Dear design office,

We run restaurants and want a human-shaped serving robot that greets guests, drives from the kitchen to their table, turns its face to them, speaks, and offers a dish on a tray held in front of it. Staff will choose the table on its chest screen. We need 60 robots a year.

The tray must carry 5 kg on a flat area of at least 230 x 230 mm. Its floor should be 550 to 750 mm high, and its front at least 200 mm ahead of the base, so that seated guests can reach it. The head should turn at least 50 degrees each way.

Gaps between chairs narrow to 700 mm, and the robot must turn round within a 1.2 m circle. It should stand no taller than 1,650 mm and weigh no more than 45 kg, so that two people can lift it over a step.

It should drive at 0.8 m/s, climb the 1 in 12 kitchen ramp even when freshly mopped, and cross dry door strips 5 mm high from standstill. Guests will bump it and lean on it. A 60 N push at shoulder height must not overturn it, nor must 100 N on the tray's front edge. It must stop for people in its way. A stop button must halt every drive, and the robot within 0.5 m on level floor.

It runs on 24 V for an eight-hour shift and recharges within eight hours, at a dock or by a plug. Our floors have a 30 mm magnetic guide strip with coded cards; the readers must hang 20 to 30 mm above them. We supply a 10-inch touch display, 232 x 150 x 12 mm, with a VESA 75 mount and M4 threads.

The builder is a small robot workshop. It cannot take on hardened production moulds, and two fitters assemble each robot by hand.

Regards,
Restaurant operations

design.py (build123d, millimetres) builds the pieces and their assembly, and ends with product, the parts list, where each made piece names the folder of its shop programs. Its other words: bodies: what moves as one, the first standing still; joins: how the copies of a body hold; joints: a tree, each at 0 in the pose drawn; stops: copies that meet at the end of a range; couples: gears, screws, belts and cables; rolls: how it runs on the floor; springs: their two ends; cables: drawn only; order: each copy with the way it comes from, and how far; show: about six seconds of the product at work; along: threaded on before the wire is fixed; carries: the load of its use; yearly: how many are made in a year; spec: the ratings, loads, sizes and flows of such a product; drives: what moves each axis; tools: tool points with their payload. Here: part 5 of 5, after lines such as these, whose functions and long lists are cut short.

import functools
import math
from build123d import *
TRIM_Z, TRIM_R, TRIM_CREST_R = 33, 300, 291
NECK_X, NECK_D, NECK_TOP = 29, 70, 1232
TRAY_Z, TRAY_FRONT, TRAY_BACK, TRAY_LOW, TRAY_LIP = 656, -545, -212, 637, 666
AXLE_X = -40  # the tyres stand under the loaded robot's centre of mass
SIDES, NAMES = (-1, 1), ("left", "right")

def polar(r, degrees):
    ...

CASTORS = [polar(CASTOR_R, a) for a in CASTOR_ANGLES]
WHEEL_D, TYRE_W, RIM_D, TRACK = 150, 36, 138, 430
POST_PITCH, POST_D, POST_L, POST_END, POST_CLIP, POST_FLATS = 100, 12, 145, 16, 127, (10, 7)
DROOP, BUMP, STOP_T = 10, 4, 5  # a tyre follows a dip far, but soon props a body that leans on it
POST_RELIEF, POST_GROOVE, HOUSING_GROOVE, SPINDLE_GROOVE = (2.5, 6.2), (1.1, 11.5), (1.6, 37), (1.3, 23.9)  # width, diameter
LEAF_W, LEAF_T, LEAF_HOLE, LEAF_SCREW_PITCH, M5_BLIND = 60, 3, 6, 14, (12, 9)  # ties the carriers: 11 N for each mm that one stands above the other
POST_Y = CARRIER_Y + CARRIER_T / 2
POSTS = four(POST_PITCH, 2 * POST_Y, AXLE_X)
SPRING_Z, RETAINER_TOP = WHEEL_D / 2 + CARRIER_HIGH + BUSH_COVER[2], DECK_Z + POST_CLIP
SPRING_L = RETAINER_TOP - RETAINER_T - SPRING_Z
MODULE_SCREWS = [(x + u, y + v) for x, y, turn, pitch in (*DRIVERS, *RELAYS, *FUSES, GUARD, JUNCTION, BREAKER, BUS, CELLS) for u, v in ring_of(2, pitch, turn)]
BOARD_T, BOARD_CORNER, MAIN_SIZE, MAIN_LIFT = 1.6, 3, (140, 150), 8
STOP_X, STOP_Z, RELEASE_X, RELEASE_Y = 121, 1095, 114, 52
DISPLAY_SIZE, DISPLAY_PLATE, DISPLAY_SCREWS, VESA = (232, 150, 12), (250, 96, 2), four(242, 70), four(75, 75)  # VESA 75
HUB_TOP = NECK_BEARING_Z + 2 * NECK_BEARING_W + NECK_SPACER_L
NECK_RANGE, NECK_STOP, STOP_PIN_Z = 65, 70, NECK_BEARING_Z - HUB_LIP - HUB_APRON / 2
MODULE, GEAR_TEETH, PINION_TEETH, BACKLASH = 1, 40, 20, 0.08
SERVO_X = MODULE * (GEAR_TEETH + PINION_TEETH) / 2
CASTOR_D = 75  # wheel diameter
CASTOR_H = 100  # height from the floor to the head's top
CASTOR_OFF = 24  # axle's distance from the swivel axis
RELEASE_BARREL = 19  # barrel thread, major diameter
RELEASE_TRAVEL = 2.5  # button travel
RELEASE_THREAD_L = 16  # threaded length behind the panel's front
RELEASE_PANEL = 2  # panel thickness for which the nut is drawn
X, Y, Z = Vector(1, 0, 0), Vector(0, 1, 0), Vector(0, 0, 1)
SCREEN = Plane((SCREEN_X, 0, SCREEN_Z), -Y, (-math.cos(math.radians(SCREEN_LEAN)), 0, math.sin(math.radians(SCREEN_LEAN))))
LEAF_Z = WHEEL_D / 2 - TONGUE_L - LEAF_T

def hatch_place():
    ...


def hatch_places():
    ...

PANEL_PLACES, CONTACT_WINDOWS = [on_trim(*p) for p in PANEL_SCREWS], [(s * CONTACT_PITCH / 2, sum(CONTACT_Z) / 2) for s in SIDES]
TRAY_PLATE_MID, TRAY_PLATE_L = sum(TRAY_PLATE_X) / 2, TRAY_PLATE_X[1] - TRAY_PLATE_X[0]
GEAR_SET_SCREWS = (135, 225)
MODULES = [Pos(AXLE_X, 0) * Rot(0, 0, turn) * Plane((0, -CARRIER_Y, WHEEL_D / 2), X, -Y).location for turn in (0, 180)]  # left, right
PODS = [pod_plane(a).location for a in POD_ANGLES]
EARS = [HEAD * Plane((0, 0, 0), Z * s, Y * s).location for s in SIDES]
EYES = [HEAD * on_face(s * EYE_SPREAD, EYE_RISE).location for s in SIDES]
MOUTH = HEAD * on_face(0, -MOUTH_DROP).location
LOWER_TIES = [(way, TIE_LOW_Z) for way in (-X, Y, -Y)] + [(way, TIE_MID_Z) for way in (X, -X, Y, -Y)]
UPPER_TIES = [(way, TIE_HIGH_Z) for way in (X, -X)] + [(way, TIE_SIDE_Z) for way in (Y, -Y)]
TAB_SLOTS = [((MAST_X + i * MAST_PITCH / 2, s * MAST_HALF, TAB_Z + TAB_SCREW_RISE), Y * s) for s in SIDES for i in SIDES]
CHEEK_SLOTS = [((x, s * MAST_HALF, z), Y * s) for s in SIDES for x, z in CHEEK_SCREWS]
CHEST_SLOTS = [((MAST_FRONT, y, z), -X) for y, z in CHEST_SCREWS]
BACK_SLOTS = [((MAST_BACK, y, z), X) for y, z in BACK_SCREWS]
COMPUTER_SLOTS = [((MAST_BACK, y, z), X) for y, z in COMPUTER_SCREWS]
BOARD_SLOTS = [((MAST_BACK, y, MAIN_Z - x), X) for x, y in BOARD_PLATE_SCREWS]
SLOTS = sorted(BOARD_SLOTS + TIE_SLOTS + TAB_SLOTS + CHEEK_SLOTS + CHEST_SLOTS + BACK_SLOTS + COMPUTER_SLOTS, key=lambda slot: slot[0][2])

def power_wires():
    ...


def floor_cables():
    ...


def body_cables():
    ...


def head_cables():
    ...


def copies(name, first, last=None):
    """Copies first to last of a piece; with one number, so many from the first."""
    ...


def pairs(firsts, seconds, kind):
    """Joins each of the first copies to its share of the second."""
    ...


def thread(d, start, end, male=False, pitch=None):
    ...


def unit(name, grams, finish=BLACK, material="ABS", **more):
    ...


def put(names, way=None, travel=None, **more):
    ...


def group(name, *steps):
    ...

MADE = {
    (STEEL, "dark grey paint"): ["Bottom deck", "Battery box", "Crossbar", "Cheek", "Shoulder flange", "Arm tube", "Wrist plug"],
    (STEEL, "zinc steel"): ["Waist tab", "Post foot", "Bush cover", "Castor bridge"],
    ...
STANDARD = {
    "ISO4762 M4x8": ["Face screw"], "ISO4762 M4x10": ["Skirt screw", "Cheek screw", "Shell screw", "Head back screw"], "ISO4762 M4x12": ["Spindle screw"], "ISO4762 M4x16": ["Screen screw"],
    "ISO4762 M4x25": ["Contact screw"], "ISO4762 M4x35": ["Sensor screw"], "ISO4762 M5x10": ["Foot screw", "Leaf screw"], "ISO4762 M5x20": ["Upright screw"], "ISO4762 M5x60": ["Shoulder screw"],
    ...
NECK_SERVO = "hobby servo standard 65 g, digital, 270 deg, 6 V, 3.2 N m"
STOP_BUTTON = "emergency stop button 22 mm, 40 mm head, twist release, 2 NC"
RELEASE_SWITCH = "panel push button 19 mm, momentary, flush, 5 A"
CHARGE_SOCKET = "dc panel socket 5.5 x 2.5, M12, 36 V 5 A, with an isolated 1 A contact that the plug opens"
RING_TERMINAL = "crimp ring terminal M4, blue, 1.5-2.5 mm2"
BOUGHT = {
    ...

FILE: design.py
    "Release battery": unit("battery holder with three 9 V lithium blocks in series, not rechargeable, 27 V 1.2 Ah", 135),
    "Motor driver": unit("brushless motor driver 24 V, 5 A, 8 A peak, with enable input and set ramps", 220, "black paint", "aluminium"),
    "Fuse holder": unit("blade fuse holder with 20 A fuse", 20),
    "Board fuse holder": unit("blade fuse holder with 3 A fuse", 20),
    "Branch fuse holder": unit("blade fuse holder with 2 A fuse", 20),
    "Breaker": unit("thermal circuit breaker 24 V 15 A", 35),
    "Drive relay": unit("power relay, coil 24 V 1.6 W, make contact, 24 V 40 A", 38),
    "Pod junction": unit("sensor junction box, five keyed 4-pole sockets and one of 10 poles", 30, "grey plastic"),
    "Ring terminal": unit(RING_TERMINAL, 0.74, "tin", "copper, tinned"),
    "Terminal sleeve": unit(RING_TERMINAL, 0.09, "blue plastic", "pvc"),
    "Wrist socket": unit("miniature round socket, 4 poles, keyed, angled", 1),
    "Lead plug": unit("miniature round plug, 4 poles, keyed, angled", 2),
    "Charge guard": unit("ideal diode module, two inputs, 60 V 15 A, with 7.5 A fuse and an optocoupler that signals a live input", 30),
    "Terminal block": unit("terminal block, 4 + 6 ways, 30 A", 55, "grey plastic", "pa6"),
    "Board standoff": unit("hexagon standoff M3 x 8, male-female, brass", 1.7, "brass", "brass", threads=[thread(3, (0, 0, MAIN_LIFT), (0, 0, MAIN_LIFT - 7)), thread(3, (0, 0, 0), (0, 0, -5), True)]),
    "Slot nut": unit("T-slot nut for profile, slot 5, M4, drop-in with ball, steel", 2.4, "zinc steel", "mild steel", threads=[thread(4, (0, 0, 0.8), (0, 0, -3.7))]),
    "Ultrasonic sensor": unit("ultrasonic range sensor, two 16 mm heads, 5 V 0.1 W", 9),
    "Main switch": unit("main rocker switch, round, hole 23, 24 V 20 A", 8.5, material="pa6"),
    "Charge socket": unit(CHARGE_SOCKET, 8, "nickel", "brass", threads=[thread(12, (0, 0, 0), (0, 0, -10), True, 1)]),
    "Socket nut": unit("panel nut M12 x 1", 1, "nickel", "brass", threads=[thread(12, (0, 0, 0), (0, 0, 2), pitch=1)]),
    "Computer": unit("fanless industrial computer with Wi-Fi and RS-232, 12 V 12 W", 420, "black paint", "aluminium"),
    "Display": unit("touch display 10 inch, 12 V 6 W, VESA 75", 520, "#0c2444 plastic", "glass", threads=[thread(4, (u, v, 0), (u, v, 6)) for u, v in VESA]),
    "Screen camera": unit("USB camera module 2 MP, 5 V 0.5 W", 3),
    "Screen key": unit("capacitive touch key 5 V", 2, "light grey plastic"),
    "Tray camera": unit("USB barrel camera 12 mm, 5 V 0.5 W", 8),
    "Crown camera": unit("USB barrel camera 12 mm, 5 V 0.5 W", 8),
    "Infrared sensor": unit("infrared distance sensor 5 V 0.2 W", 5),
    "Sensor hub": unit("USB hub with two sensor inputs, 5 V 0.3 W", 6),
    "Tray warning": unit("printed vinyl label 200 x 14, self-adhesive, black on yellow: Please do not sit or hang on the tray", 1, "#f5c400 plastic", "pvc"),
    "Stop button body": unit(STOP_BUTTON, 14, material="pa6", threads=[thread(22, (0, 0, -13), (0, 0, -0.5), True, 1.5)]),
    "Stop button head": unit(STOP_BUTTON, 14, "red plastic", "pa6"),
    "Stop button nut": unit(STOP_BUTTON, 4, "grey plastic", "pa6", threads=[thread(22, (0, 0, -8), (0, 0, -2), pitch=1.5)]),
    "Stop button contacts": unit(STOP_BUTTON, 28, "grey plastic", "pa6"),
    "Release switch": unit(RELEASE_SWITCH, 21.6, "stainless steel", "stainless steel 304", threads=[thread(RELEASE_BARREL, (0, 0, 0), (0, 0, -RELEASE_THREAD_L), True, 1)]),
    "Release button": unit(RELEASE_SWITCH, 3.6, "stainless steel", "stainless steel 304"),
    "Release nut": unit(RELEASE_SWITCH, 4.2, "nickel", "nickel brass", threads=[thread(RELEASE_BARREL, (0, 0, -RELEASE_PANEL), (0, 0, -RELEASE_PANEL - 3), pitch=1)]),
    "Neck servo": unit(NECK_SERVO, 64, material="pa6, glass-filled"),
    "Servo output": unit(NECK_SERVO, 1.2, "brass", "brass", threads=[thread(3, (0, 0, 15.4), (0, 0, 10.6))]),
    "Speaker": unit("loudspeaker 57 mm, 4 ohm, 3 W", 35, "dark grey", "steel"),
    "Microphone": unit("electret microphone 4 mm with leads", 0.08, "aluminium", "aluminium"),
}
PIECES = {name: {"folder": name.lower().replace(" ", "_"), "material": material, "finish": finish} for (material, finish), names in MADE.items() for name in names}
PIECES |= {name: {"bought": size} for size, names in STANDARD.items() for name in names} | BOUGHT
PIECES["Guide post"]["threads"] = [thread(8, (0, 0, -POST_RELIEF[0]), (0, 0, -POST_END), True)]

BODIES = {"frame": ["Bottom deck-1"]}
JOINTS = []

for k, (side, s) in enumerate(zip(NAMES, SIDES), 1):
    BODIES[f"{side} carrier"] = [f"Carrier-{k}", f"Gearmotor-{k}", f"Axle housing-{k}", f"Housing circlip-{k}", *copies("Housing screw", 4 * k - 3, 4 * k), *copies("Axle bearing outer", 2 * k - 1, 2 * k),
                                 *copies("Guide bush", 2 * k - 1, 2 * k), f"Bush cover-{k}", *copies("Bush screw", 2 * k - 1, 2 * k), *copies("Leaf screw", 2 * k - 1, 2 * k)]
    BODIES[f"{side} wheel"] = [f"{name}-{k}" for name in ("Wheel", "Tyre", "Axle", "Gearmotor shaft", "Motor key", "Wheel key", "Wheel washer", "Wheel screw")] + copies("Axle bearing inner", 2 * k - 1, 2 * k) + copies("Axle spacer", 2 * k - 1, 2 * k)
    JOINTS += [{"name": f"{side} suspension", "type": "slide", "on": "frame", "moves": f"{side} carrier", "at": [AXLE_X, s * POST_Y, SPRING_Z], "axis": [0, 0, 1], "range": [-DROOP, BUMP]},
               {"name": f"{side} wheel", "type": "hinge", "on": f"{side} carrier", "moves": f"{side} wheel", "at": [AXLE_X, s * TRACK / 2, WHEEL_D / 2], "axis": [0, -1, 0]}]
for k, (x, y) in enumerate(CASTORS, 1):
    BODIES |= {f"castor fork {k}": [f"Castor fork-{k}"], f"castor wheel {k}": [f"Castor wheel-{k}"]}
    JOINTS += [{"name": f"castor swivel {k}", "type": "hinge", "on": "frame", "moves": f"castor fork {k}", "at": [x, y, CASTOR_H], "axis": [0, 0, 1]},
               {"name": f"castor wheel {k}", "type": "hinge", "on": f"castor fork {k}", "moves": f"castor wheel {k}", "at": [x + CASTOR_OFF, y, CASTOR_D / 2], "axis": [0, -1, 0]}]
HEAD_COPIES = {"Head hub": 1, "Neck bearing outer": 2, "Neck spacer": 1, "Head frame": 1, "Frame nut": 2, "Hub screw": 4, "Servo standoff": 4, "Neck servo": 1, "Servo screw": 4, "Head board": 1, "Head standoff": 4,
               "Head board screw": 4, "Face": 1, "Face insert": 2, "Face screw": 2, "Head back": 1, "Head back screw": 2, "Temple screw": 2, "Crown": 1, "Head magnet": 2, "Crown magnet": 2, "Crown camera": 1, "Eye": 2, "Eye board": 2,
               "Eye screw": 4, "Mouth": 1, "Microphone": 1, "Ear": 2, "Ear ring": 2, "Ear cone": 2, "Speaker": 2}
BODIES |= {"head": [c for name, count in HEAD_COPIES.items() for c in copies(name, count)], "pinion": ["Pinion-1", "Servo output-1", "Pinion screw-1"], "stop button": ["Stop button head-1"],
           "release button": ["Release button-1"]}
JOINTS += [{"name": "neck", "type": "hinge", "on": "frame", "moves": "head", "at": [NECK_X, 0, HUB_TOP], "axis": [0, 0, 1], "range": [-NECK_RANGE, NECK_RANGE]},
           {"name": "neck servo", "type": "hinge", "on": "head", "moves": "pinion", "at": [NECK_X + SERVO_X, 0, HUB_TOP], "axis": [0, 0, 1]},
           {"name": "stop button", "type": "slide", "on": "frame", "moves": "stop button", "at": [STOP_X, 0, STOP_Z], "axis": [-1, 0, 0], "range": [0, 5]},
           {"name": "release button", "type": "slide", "on": "frame", "moves": "release button", "at": [RELEASE_X, RELEASE_Y, STOP_Z], "axis": [-1, 0, 0], "range": [0, RELEASE_TRAVEL]}]

JOINS = [
    *pairs(copies("Axle bearing inner", 4), copies("Axle", 2), "press"), *pairs(copies("Axle bearing outer", 4), copies("Axle housing", 2), "press"),
    ["Stop pin-1", "Neck spindle-1", "press"], *pairs(copies("Neck bearing outer", 2), ["Head hub-1"], "press"), *pairs(copies("Arm pin", 4), copies("Shoulder block", 2), "press"),
    ["Cable strip-1", "Left bracket-1", "press"], ["Main switch-1", "Charge panel-1", "snap"], *pairs(copies("Arm tube", 2), copies("Shoulder block", 2), "clamp"),
    *pairs(copies("Arm tube", 2), copies("Forearm left half", 2), "clamp"), *pairs(copies("Arm tube", 2), copies("Forearm right half", 2), "clamp"),
    *pairs(copies("Tab nut", 4), copies("Waist tab", 2), "press"), *pairs(copies("Bar stud", 7), ["Tray plate-1"], "press"),
    *pairs(copies("Frame nut", 2) + copies("Servo standoff", 4) + copies("Head standoff", 4), ["Head frame-1"], "press"),
    *pairs(copies("Skirt insert", 6) + copies("Hatch insert", 6), ["Skirt-1"], "press"), *pairs(copies("Trim insert", 4), ["Base trim-1"], "press"), *pairs(copies("Pod insert", 10), copies("Sensor pod", 5), "press"),
    *pairs(copies("Chest insert", 4), ["Chest-1"], "press"), *pairs(copies("Face insert", 2), ["Face-1"], "press"),
    *pairs(copies("Cheek", 2) + copies("Shoulder flange", 2), ["Crossbar-1"], "weld"), *pairs(copies("Wrist plug", 2), copies("Arm tube", 2), "weld"),  # TIG, in a jig; the beads aren't drawn
    ["Screen housing-1", "Screen bezel-1", "glue"], ["Tray-1", "Tray plate-1", "glue"], ["Tray warning-1", "Tray-1", "glue"], ["Battery pad-1", "Middle deck-1", "glue"], ["Sensor hub-1", "Sensor bar-1", "glue"],
    ["Wrist socket-1", "Wrist plug-1", "glue"], *pairs(copies("Stop washer", 4), copies("Post foot", 4), "glue"), *pairs(copies("Stop washer", 5, 8), copies("Spring retainer", 4), "glue"),
    *pairs(copies("Ultrasonic sensor", 5), copies("Sensor pod", 5), "glue"), *pairs(["Tray camera-1", *copies("Infrared sensor", 2)], ["Sensor bar-1"], "glue"),
    *pairs(["Screen camera-1", "Screen key-1"], ["Screen bezel-1"], "glue"), *pairs([*copies("Eye", 2), "Mouth-1"], ["Face-1"], "glue"), ["Microphone-1", "Mouth-1", "glue"],
    *pairs(copies("Ear ring", 2), copies("Ear", 2), "glue"), *pairs(copies("Ear cone", 2), copies("Ear", 2), "glue"), *pairs(copies("Speaker", 2), copies("Ear cone", 2), "glue"),
    *pairs(copies("Head magnet", 2), ["Face-1", "Head back-1"], "glue"), *pairs(["Crown camera-1", *copies("Crown magnet", 2)], ["Crown-1"], "glue"),
    *pairs(copies("Crown magnet", 2), copies("Head magnet", 2), "magnet"), *pairs(copies("Tyre", 2), copies("Wheel", 2), "overmould"),
]


def outward(place):
    return place.z_axis.direction


def slot_screws(name, slots, first=1):
    """One step for each face of the mast."""
    return [put([f"{name}-{k}" for k, slot in enumerate(slots, first) if slot[1] == way], way, 130 if name == "Shell screw" else 20) for way in (X, -X, Y, -Y) if any(slot[1] == way for slot in slots)]


def tie_plates(ties, first=1):
    """Each plate, and then its four screws."""
    return [step for k, (way, _) in enumerate(ties, first) for step in (put(f"Tie plate-{k}", way, 20), put(copies("Tie screw", 4 * k - 3, 4 * k), way, 20))]


def one_by_one(name, places):
    return [put(f"{name}-{k}", outward(p), 15) for k, p in enumerate(places, 1)]


def wheel_module(k):
    """Built on the bench with its posts and springs, and put in from below; the feet's screws come last, when the posts have found their place."""
    out, bearing, two = outward(MODULES[k - 1]), lambda n: [f"Axle bearing inner-{n}", f"Axle bearing outer-{n}"], lambda name, more=0: copies(name, 2 * k - 1 + more, 2 * k + more)
    return [group(f"axle {k}", put(f"Axle housing-{k}"), put(bearing(2 * k - 1), out, 50), put(f"Axle-{k}", -out, 90), put(f"Axle spacer-{2 * k - 1}", out, 60), put(bearing(2 * k), out, 50),
                  put(f"Housing circlip-{k}", out, 40), put(f"Axle spacer-{2 * k}", out, 40), put(f"Wheel key-{k}", Z, 15)),
            group(f"motor {k}", put([f"Gearmotor-{k}", f"Gearmotor shaft-{k}"]), put(f"Motor key-{k}", Z, 15)),
            group(f"wheel {k}", put(f"Wheel-{k}"), put(f"Tyre-{k}", in_place="poured")),
            *[group(f"post {n}", put(f"Post foot-{n}"), put(f"Guide post-{n}", Z, 25), put(f"Post nut-{n}", -Z, 20), put(f"Stop washer-{n}", Z, 160)) for n in (2 * k - 1, 2 * k)],
            group(f"module {k}", put(f"Carrier-{k}"), put(two("Guide bush"), Z, 70), put(f"Bush cover-{k}", Z, 10), put(two("Bush screw"), Z, 20),
                  put(f"@motor {k}", -out, 40), put(f"@axle {k}", out, 40), put(copies("Housing screw", 4 * k - 3, 4 * k), out, 60),
                  put(f"@wheel {k}", out, 60), put(f"Wheel washer-{k}", out, 10), put(f"Wheel screw-{k}", out, 20), *[put(f"@post {n}", -Z, 160) for n in (2 * k - 1, 2 * k)],
                  put(two("Spring"), Z, 80), put(two("Stop washer", 4), Z, 70), put(two("Spring retainer"), Z, 70), put(two("Post circlip"), Z, 25)),
            put(f"@module {k}", -Z, 220), put(copies("Foot screw", 4 * k - 3, 4 * k), -Z, 20)]


def arm(k):
    out = Y * SIDES[k - 1]
    return [group(f"arm {k}", put(f"Arm tube-{k}"), put(f"Wrist plug-{k}", -X, 30), *[put("Wrist socket-1", -out, 20)] * (k == 1), put(f"Upper arm-{k}", Z, 240), put(f"Shoulder block-{k}", Z, 50),
                  put(copies("Arm pin", 2 * k - 1, 2 * k), -out, 35), put(f"Forearm left half-{k}", -Y, 50), put(f"Forearm right half-{k}", Y, 50), put(copies("Forearm screw", 3 * k - 2, 3 * k), Y, 45),
                  put(("Hand-1", "Right hand-1")[k - 1], -X, 150), put(copies("Grip sleeve", 2 * k - 1, 2 * k), -out, 25)),
            put(f"@arm {k}", out, 40), put(copies("Shoulder screw", 4 * k - 3, 4 * k), out, 70), put(f"Shoulder cap-{k}", out, 90)]


def eye_and_ear(k):
    look, out = outward(EYES[k - 1]), outward(EARS[k - 1])
    return [group(f"eye {k}", put(f"Eye-{k}"), put(f"Eye board-{k}", -look, 15), put(copies("Eye screw", 2 * k - 1, 2 * k), -look, 15)),
            group(f"ear {k}", put(f"Ear-{k}"), put(f"Ear ring-{k}", out, 20), put(f"Ear cone-{k}", -out, 25), put(f"Speaker-{k}", -out, 20))]


ORDER = [
    put("Bottom deck-1"), put(copies("Castor bridge", 4), Z, 20), put(copies("Bridge screw", 16), Z, 20),
    *[put([f"Castor {part}-{k}" for part in ("head", "fork", "wheel")], -Z, 70) for k in range(1, 5)], put(copies("Castor nut", 4), Z, 30), put(copies("Skid", 6), -Z, 15), put(copies("Skid washer", 6), -Z, 45), put(copies("Skid screw", 6), -Z, 70),
    put(["Deck grommet-1", "Dock grommet-1"], Z, 15), put(copies("Sensor spacer", 4), -Z, 15), put(["Strip sensor-1", "Card reader-1"], -Z, 15), put(copies("Sensor screw", 4), -Z, 45),
    put(copies("Pillar", 4), Z, 20), put(copies("Pillar screw", 4), -Z, 25),
    group("middle deck", put("Middle deck-1"), put(copies("Motor grommet", 2), Z, 15), put("Battery pad-1", -Z, 15), put(copies("Pillar", 5, 8), Z, 20), put(copies("Pillar screw", 5, 8), -Z, 25)),
    put("@middle deck", Z, 40), put(copies("Pillar screw", 9, 12), Z, 25), *wheel_module(1), *wheel_module(2), put("Roll leaf-1", -Z, 15), put(copies("Leaf screw", 4), -Z, 20),
    put([*copies("Motor driver", 2), *copies("Drive relay", 2), "Fuse holder-1", "Board fuse holder-1", "Branch fuse holder-1", "Release battery-1", "Charge guard-1", "Pod junction-1", "Breaker-1", "Terminal block-1"], Z, 30),
    put(copies("Module screw", len(MODULE_SCREWS)), Z, 70),
    group("mast", put("Top deck-1"), put("Plate grommet-1", Z, 15), put(copies("Upright", 4), Z, 20), put(copies("Upright screw", 4), -Z, 25), put(copies("Slot nut", len(SLOTS)), Z, 780), *tie_plates(LOWER_TIES)),
    put("@mast", Z, 30), put(copies("Pillar screw", 13, 16), Z, 25), put("Board plate-1", X, 20), *slot_screws("Board plate screw", BOARD_SLOTS), put(copies("Board standoff", 4), X, 15),
    *[group(f"pod {k}", put(f"Sensor pod-{k}"), put(copies("Pod insert", 2 * k - 1, 2 * k), -outward(p), 10), put(f"Ultrasonic sensor-{k}", -outward(p), 30)) for k, p in enumerate(PODS, 1)],
    group("trim", put("Base trim-1"), *one_by_one("Trim insert", PANEL_PLACES)),
    group("skirt", put("Skirt-1"), put(copies("Skirt insert", 6), -Z, 10), *one_by_one("Hatch insert", hatch_places()), put("@trim", Z, 730),
          *[step for k, p in enumerate(PODS, 1) for step in (put(f"@pod {k}", outward(p), 40), put(copies("Pod screw", 2 * k - 1, 2 * k), -outward(p), 60))]),
    put("@skirt", Z, 1110), put(copies("Skirt screw", 6), -Z, 20),
    put("Main board-1", X, 200), put(copies("Board screw", 4), X, 200),  # through the hatch's opening, as in service
    *[step for k, s in enumerate(SIDES, 1) for step in (group(f"tab {k}", put(f"Waist tab-{k}"), put(copies("Tab nut", 2 * k - 1, 2 * k), -Z, 10)), put(f"@tab {k}", Y * s, 30))], *slot_screws("Tab screw", TAB_SLOTS),
    *tie_plates(UPPER_TIES, len(LOWER_TIES) + 1),  # after the skirt, whose top slides over the bare uprights
    group("panel", put("Charge panel-1"), put(["Main switch-1", "Charge socket-1"], X, 35), put("Socket nut-1", -X, 25)), put("@panel", X, 45),
    *one_by_one("Panel washer", PANEL_PLACES), *one_by_one("Panel screw", PANEL_PLACES), put(copies("Contact ring", 4), -X, 20), put(copies("Contact sleeve", 4), -X, 20), put(copies("Charge contact", 2), X, 15),
    *[put([f"Ring terminal-{k}", f"Terminal sleeve-{k}"], -X, 10) for k in (1, 2)], put(copies("Contact washer", 4), -X, 10), put(copies("Contact screw", 4), -X, 30),
    put("Waist band-1", Z, 460), put(copies("Waist screw", 4), Z, 120), put("Neck plate-1", Z, 20), put(copies("Upright screw", 5, 8), Z, 25),
    group("crossbar", put("Crossbar-1"), put("Cheek-1", -Y, 130), put("Cheek-2", Y, 130), put("Shoulder flange-1", -Y, 15), put("Shoulder flange-2", Y, 15)),
    put("@crossbar", X, 160), *slot_screws("Cheek screw", CHEEK_SLOTS), put("Computer-1", X, 40), *slot_screws("Computer screw", COMPUTER_SLOTS), *arm(1), *arm(2),
    group("spindle", put("Neck spindle-1"), put("Stop pin-1", X, 20)), put("@spindle", Z, 20), put(copies("Spindle screw", 4), Z, 20),
    put("Collar-1", Z, 160), put(copies("Collar screw", 2), -Z, 25),
    group("chest", put("Chest-1"), put(copies("Chest insert", 4), -X, 15)), put("@chest", -X, 200), *slot_screws("Shell screw", CHEST_SLOTS),
    group("back", put("Back-1"), put(["Stop button body-1", "Stop button head-1"], X, 25), put("Stop button nut-1", -X, 20), put("Stop button contacts-1", -X, 20),
          put(["Release switch-1", "Release button-1"], X, 45), put("Release nut-1", -X, 45)),
    put("@back", path=[[24, 0, 6], [180, 0, 0]]), *slot_screws("Shell screw", BACK_SLOTS, 5), put("Rear cover-1", X, 40), put(copies("Cover screw", 4), X, 30),
    group("bar", put("Sensor bar-1"), put(["Tray camera-1", *copies("Infrared sensor", 2)], -X, 35), put("Sensor hub-1", Z, 60)),
    *[group(f"{side} bracket", put(f"{side.title()} bracket-1"), put(f"Tray rail-{k}", -Y * s, 25), put(copies("Tray screw", 3 * k - 2, 3 * k), -Y * s, 30)) for k, (side, s) in enumerate(zip(NAMES, SIDES), 1)],
    put("@left bracket", Y, 20), put("@right bracket", -Y, 20),
    put(copies("Grip washer", 2), Y, 20), put(copies("Grip washer", 3, 4), -Y, 20), put(copies("Grip screw", 2), Y, 60), put(copies("Grip screw", 3, 4), -Y, 60), put("Lead plug-1", Y, 50), put("Cable strip-1", Y, 10),
    group("tray", put("Tray plate-1"), put(copies("Bar stud", 7), Z, 20), put("Tray-1", Z, 30), put("Tray warning-1", -X, 15)), put("@tray", Z, 300), put(copies("Bar nut", 4, 7), -Z, 20),
    put("@bar", -Z, 20), put(copies("Bar nut", 3), -Z, 15),
    group("display", put("Display-1"), put("Display plate-1", -SCREEN.z_dir, 15), put(copies("Display screw", 4), -SCREEN.z_dir, 15)),
    group("bezel", put("Screen bezel-1"), put(["Screen camera-1", "Screen key-1"], -SCREEN.z_dir, 15)),
    put("Screen housing-1", -X, 170), put(copies("Screen screw", 4), -X, 100), put("@display", SCREEN.z_dir, 40), put(copies("Plate screw", 4), SCREEN.z_dir, 40), put("@bezel", SCREEN.z_dir, 20),
    group("hub", put("Head hub-1"), put(["Neck bearing inner-1", "Neck bearing outer-1"], Z, 55), put("Neck spacer-1", Z, 50), put("Inner spacer-1", Z, 50),
          put(["Neck bearing inner-2", "Neck bearing outer-2"], Z, 20)),
    group("head frame", put("Head frame-1"), put(copies("Frame nut", 2), -X, 10), put(copies("Head standoff", 4), -X, 15), put(copies("Servo standoff", 4), -Z, 30),
          put("Head board-1", X, 15), put(copies("Head board screw", 4), X, 110)),
    put("@hub", Z, 100), put("@head frame", Z, 50), put(copies("Hub screw", 4), Z, 20), put("Neck gear-1", Z, 40),
    *[put(f"Gear set screw-{k}", (*polar(1, a), 0), 8) for k, a in enumerate(GEAR_SET_SCREWS, 1)], put("Neck circlip-1", Z, 15),
    group("servo", put(["Neck servo-1", "Servo output-1"]), put("Pinion-1", -Z, 15), put("Pinion screw-1", -Z, 20)), put("@servo", Z, 50), put(copies("Servo screw", 4), Z, 40),
    *eye_and_ear(1), *eye_and_ear(2), group("mouth", put("Mouth-1"), put("Microphone-1", -outward(MOUTH), 10)),
    group("face", put("Face-1"), put(copies("Face insert", 2), X, 15), put("@eye 1", outward(EYES[0]), 30), put("@eye 2", outward(EYES[1]), 30), put("@mouth", outward(MOUTH), 15)),
    put("@face", -X, 150), put(copies("Face screw", 2), X, 20), put("@ear 1", X, 140), put("@ear 2", X, 140), put("Head back-1", X, 150),
    put(copies("Head back screw", 2) + copies("Temple screw", 2), X, 100), put(copies("Head magnet", 2), Z, 25),
    group("crown", put("Crown-1"), put(copies("Crown magnet", 2), -Z, 10), put("Crown camera-1", -X, 35)), put("@crown", Z, 60),
    put("Battery-1", -Z, 180), put("Battery box-1", -Z, 60), put(copies("Box screw", 4), -Z, 15),  # with the robot on trestles
    put("Service hatch-1", outward(hatch_place()), 60), *one_by_one("Hatch washer", hatch_places()), *one_by_one("Hatch screw", hatch_places()),  # after battery and pods have been plugged in through its opening
]

product = {
    "name": "Wheeled humanoid serving robot",
    "yearly": 60,
    "pieces": PIECES,
    "bodies": BODIES,
    "joins": JOINS,
    "joints": JOINTS,
    # The neck's range is the controller's; the hub's apron meets the stop pin five degrees further on.
    "stops": [stop for k, side in enumerate(NAMES) for stop in ({"joint": f"{side} suspension", "at": -DROOP, "between": [f"Carrier-{k + 1}", f"Stop washer-{2 * k + 1}"]},
                                                                 {"joint": f"{side} suspension", "at": BUMP, "between": [f"Bush cover-{k + 1}", f"Stop washer-{2 * k + 5}"]})],
    "couples": [{"follows": "neck servo", "drive": "neck", "ratio": GEAR_TEETH / PINION_TEETH, "between": ["Pinion-1", "Neck gear-1"]}],
    # Each pair presses with 74 N, which puts 108 N on its tyre; the castors keep 260 N with the tray empty. With 5 kg on it, the tyres push the front castors over an edge of 7 mm.
    # So loaded, the rear castors keep 111 N, and would lift at 2.0 m/s2; the brakes stop it at 1.7, and the drivers' ramps at 0.8. The skids catch a lean on the tray after 9 degrees.
    "springs": [{"copy": f"Spring-{k + 1}", "from": [f"{NAMES[k // 2]} carrier", [x, y, SPRING_Z]], "to": ["frame", [x, y, SPRING_Z + SPRING_L]]} for k, (x, y) in enumerate(POSTS)]
               + [{"copy": "Roll leaf-1", "from": ["left carrier", [AXLE_X, -POST_Y, LEAF_Z + LEAF_T]], "to": ["right carrier", [AXLE_X, POST_Y, LEAF_Z + LEAF_T]]}],
    "drives": [*[{"joint": f"{side} wheel", "by": [f"Gearmotor-{k}", f"Gearmotor shaft-{k}"], "rated": 3.8, "peak": 9, "speed": 720, "brake": True} for k, side in enumerate(NAMES, 1)],
               {"joint": "neck", "by": ["Neck servo-1", "Servo output-1"], "rated": 1.2, "peak": 4, "speed": 60}],
    "tools": [{"on": "Tray-1", "at": [TRAY_PLATE_MID, 0, TRAY_Z], "payload_kg": 5}],
    "rolls": {"along": [-1, 0, 0], "wheels": [[f"{side} wheel", f"Tyre-{k}"] for k, side in enumerate(NAMES, 1)] + [[f"castor wheel {k}", f"Castor wheel-{k}"] for k in range(1, 5)]},
    "carries": [{"on": ["Tray-1"], "newtons": 50}],
    # 24 V, 20 A: battery, fuse, main switch, breaker, terminal block. From there through a 3 A fuse to the main board (1.9 A) and, through two drive relays in series, to the drive rail.
    # One wire ties the terminal block's minus to a pillar's screw, and so to the frame.
    # Drive rail, 24 V, 17 A peak: the two motor drivers (8 A peak each) and, through a 2 A fuse beside the second relay, the thin branch to the main board, which feeds the neck's converter (0.7 A),
    # reads the rail, and charges it through a resistor before the relays close. All three fuses are blades, behind the hatch.
    # 6 V, 3 A, made on the main board from the drive rail: the neck servo alone (2.2 A stalled), on a cable of its own with its pulse.
    # 12 V, 3 A, made on the main board, 1.7 A taken: computer, display (through the computer's cable), strip sensor, card reader.
    # 5 V, 3 A, made on the main board, 1.8 A taken: amplifier 1.4, eyes 0.08, five ultrasonic sensors 0.1, two encoders 0.04, and the 3.3 V of the controller 0.1 and of the microphone.
    # Each gear motor has its phases and Hall sensors on its driver, and its encoder and its brake (24 V, 0.13 A) on the main board, which gives each driver speed, direction and enable.
    # The drivers slow it along their set ramps; they never short the windings, and without enable the motors run free.
    # Each of the stop button's two closed contacts feeds one relay's coil, so either cuts wheels and neck; the second also feeds the brakes. The main board reads both contacts and the drive rail,
    # and at each start it closes one relay at a time to find a welded one.
    # Without current the brakes hold 2.5 N m a wheel, 67 N at the floor, against 44 N on a ramp of 1 in 12. With the gearboxes' losses and the rolling drag they give 93 N: a stop from 0.94 m/s in 0.25 m.
    # 27 V, 0.28 A: while the release button on its back is held, a battery of its own lifts both brakes through a diode, whatever the main switch, the stop button and the main battery do.
    # It then rolls at about 15 N, and stands again when the hand lets go; the cells last for four hours of pushing.
    # The computer and the strip sensor talk to the main board by RS-232, through its transceiver. The five pods meet in the pod junction, and one loom goes on to the main board.
    # The computer has the display, the key, the screen and crown cameras, the sensor bar's hub (tray camera, two infrared sensors; its lead parts at the left wrist), sound to and from the head board (speakers, microphone),
    # and the battery's gauge, which counts its charge and gives its current and temperature.
    # 29.2 V, 5 A: dock contacts and charging socket, through the charge guard's diodes and fuse to the battery's protection board; off the dock the contacts are dead.
    # The relays' coils, the brakes and the precharge return through the socket's contact, which a plug opens: with the lead in, it can't drive, whatever the program does.
    # The main board reads that contact, and the guard's optocoupler, which tells it that the dock's contacts are live.
    "cables": power_wires() + floor_cables() + body_cables() + head_cables(),
    # Screws in metal threads go in with thread-locking compound, which is not listed among the joins
    "order": ORDER,
    "show": [{"move": {"roll": 600}, "seconds": 2}, {"move": {"neck": 60}, "seconds": 1}, {"light": True, "seconds": 0.5}, {"move": {"neck": -60}, "seconds": 1.5}, {"move": {"neck": 0, "roll": 0}, "seconds": 2}],
    "spec": {"size": [None, 2 * TRIM_R, 1494], "grams": 45000, "volts": 24, "run_hours": 8, "mates": [["Display plate-1", "VESA 75"]]},
}
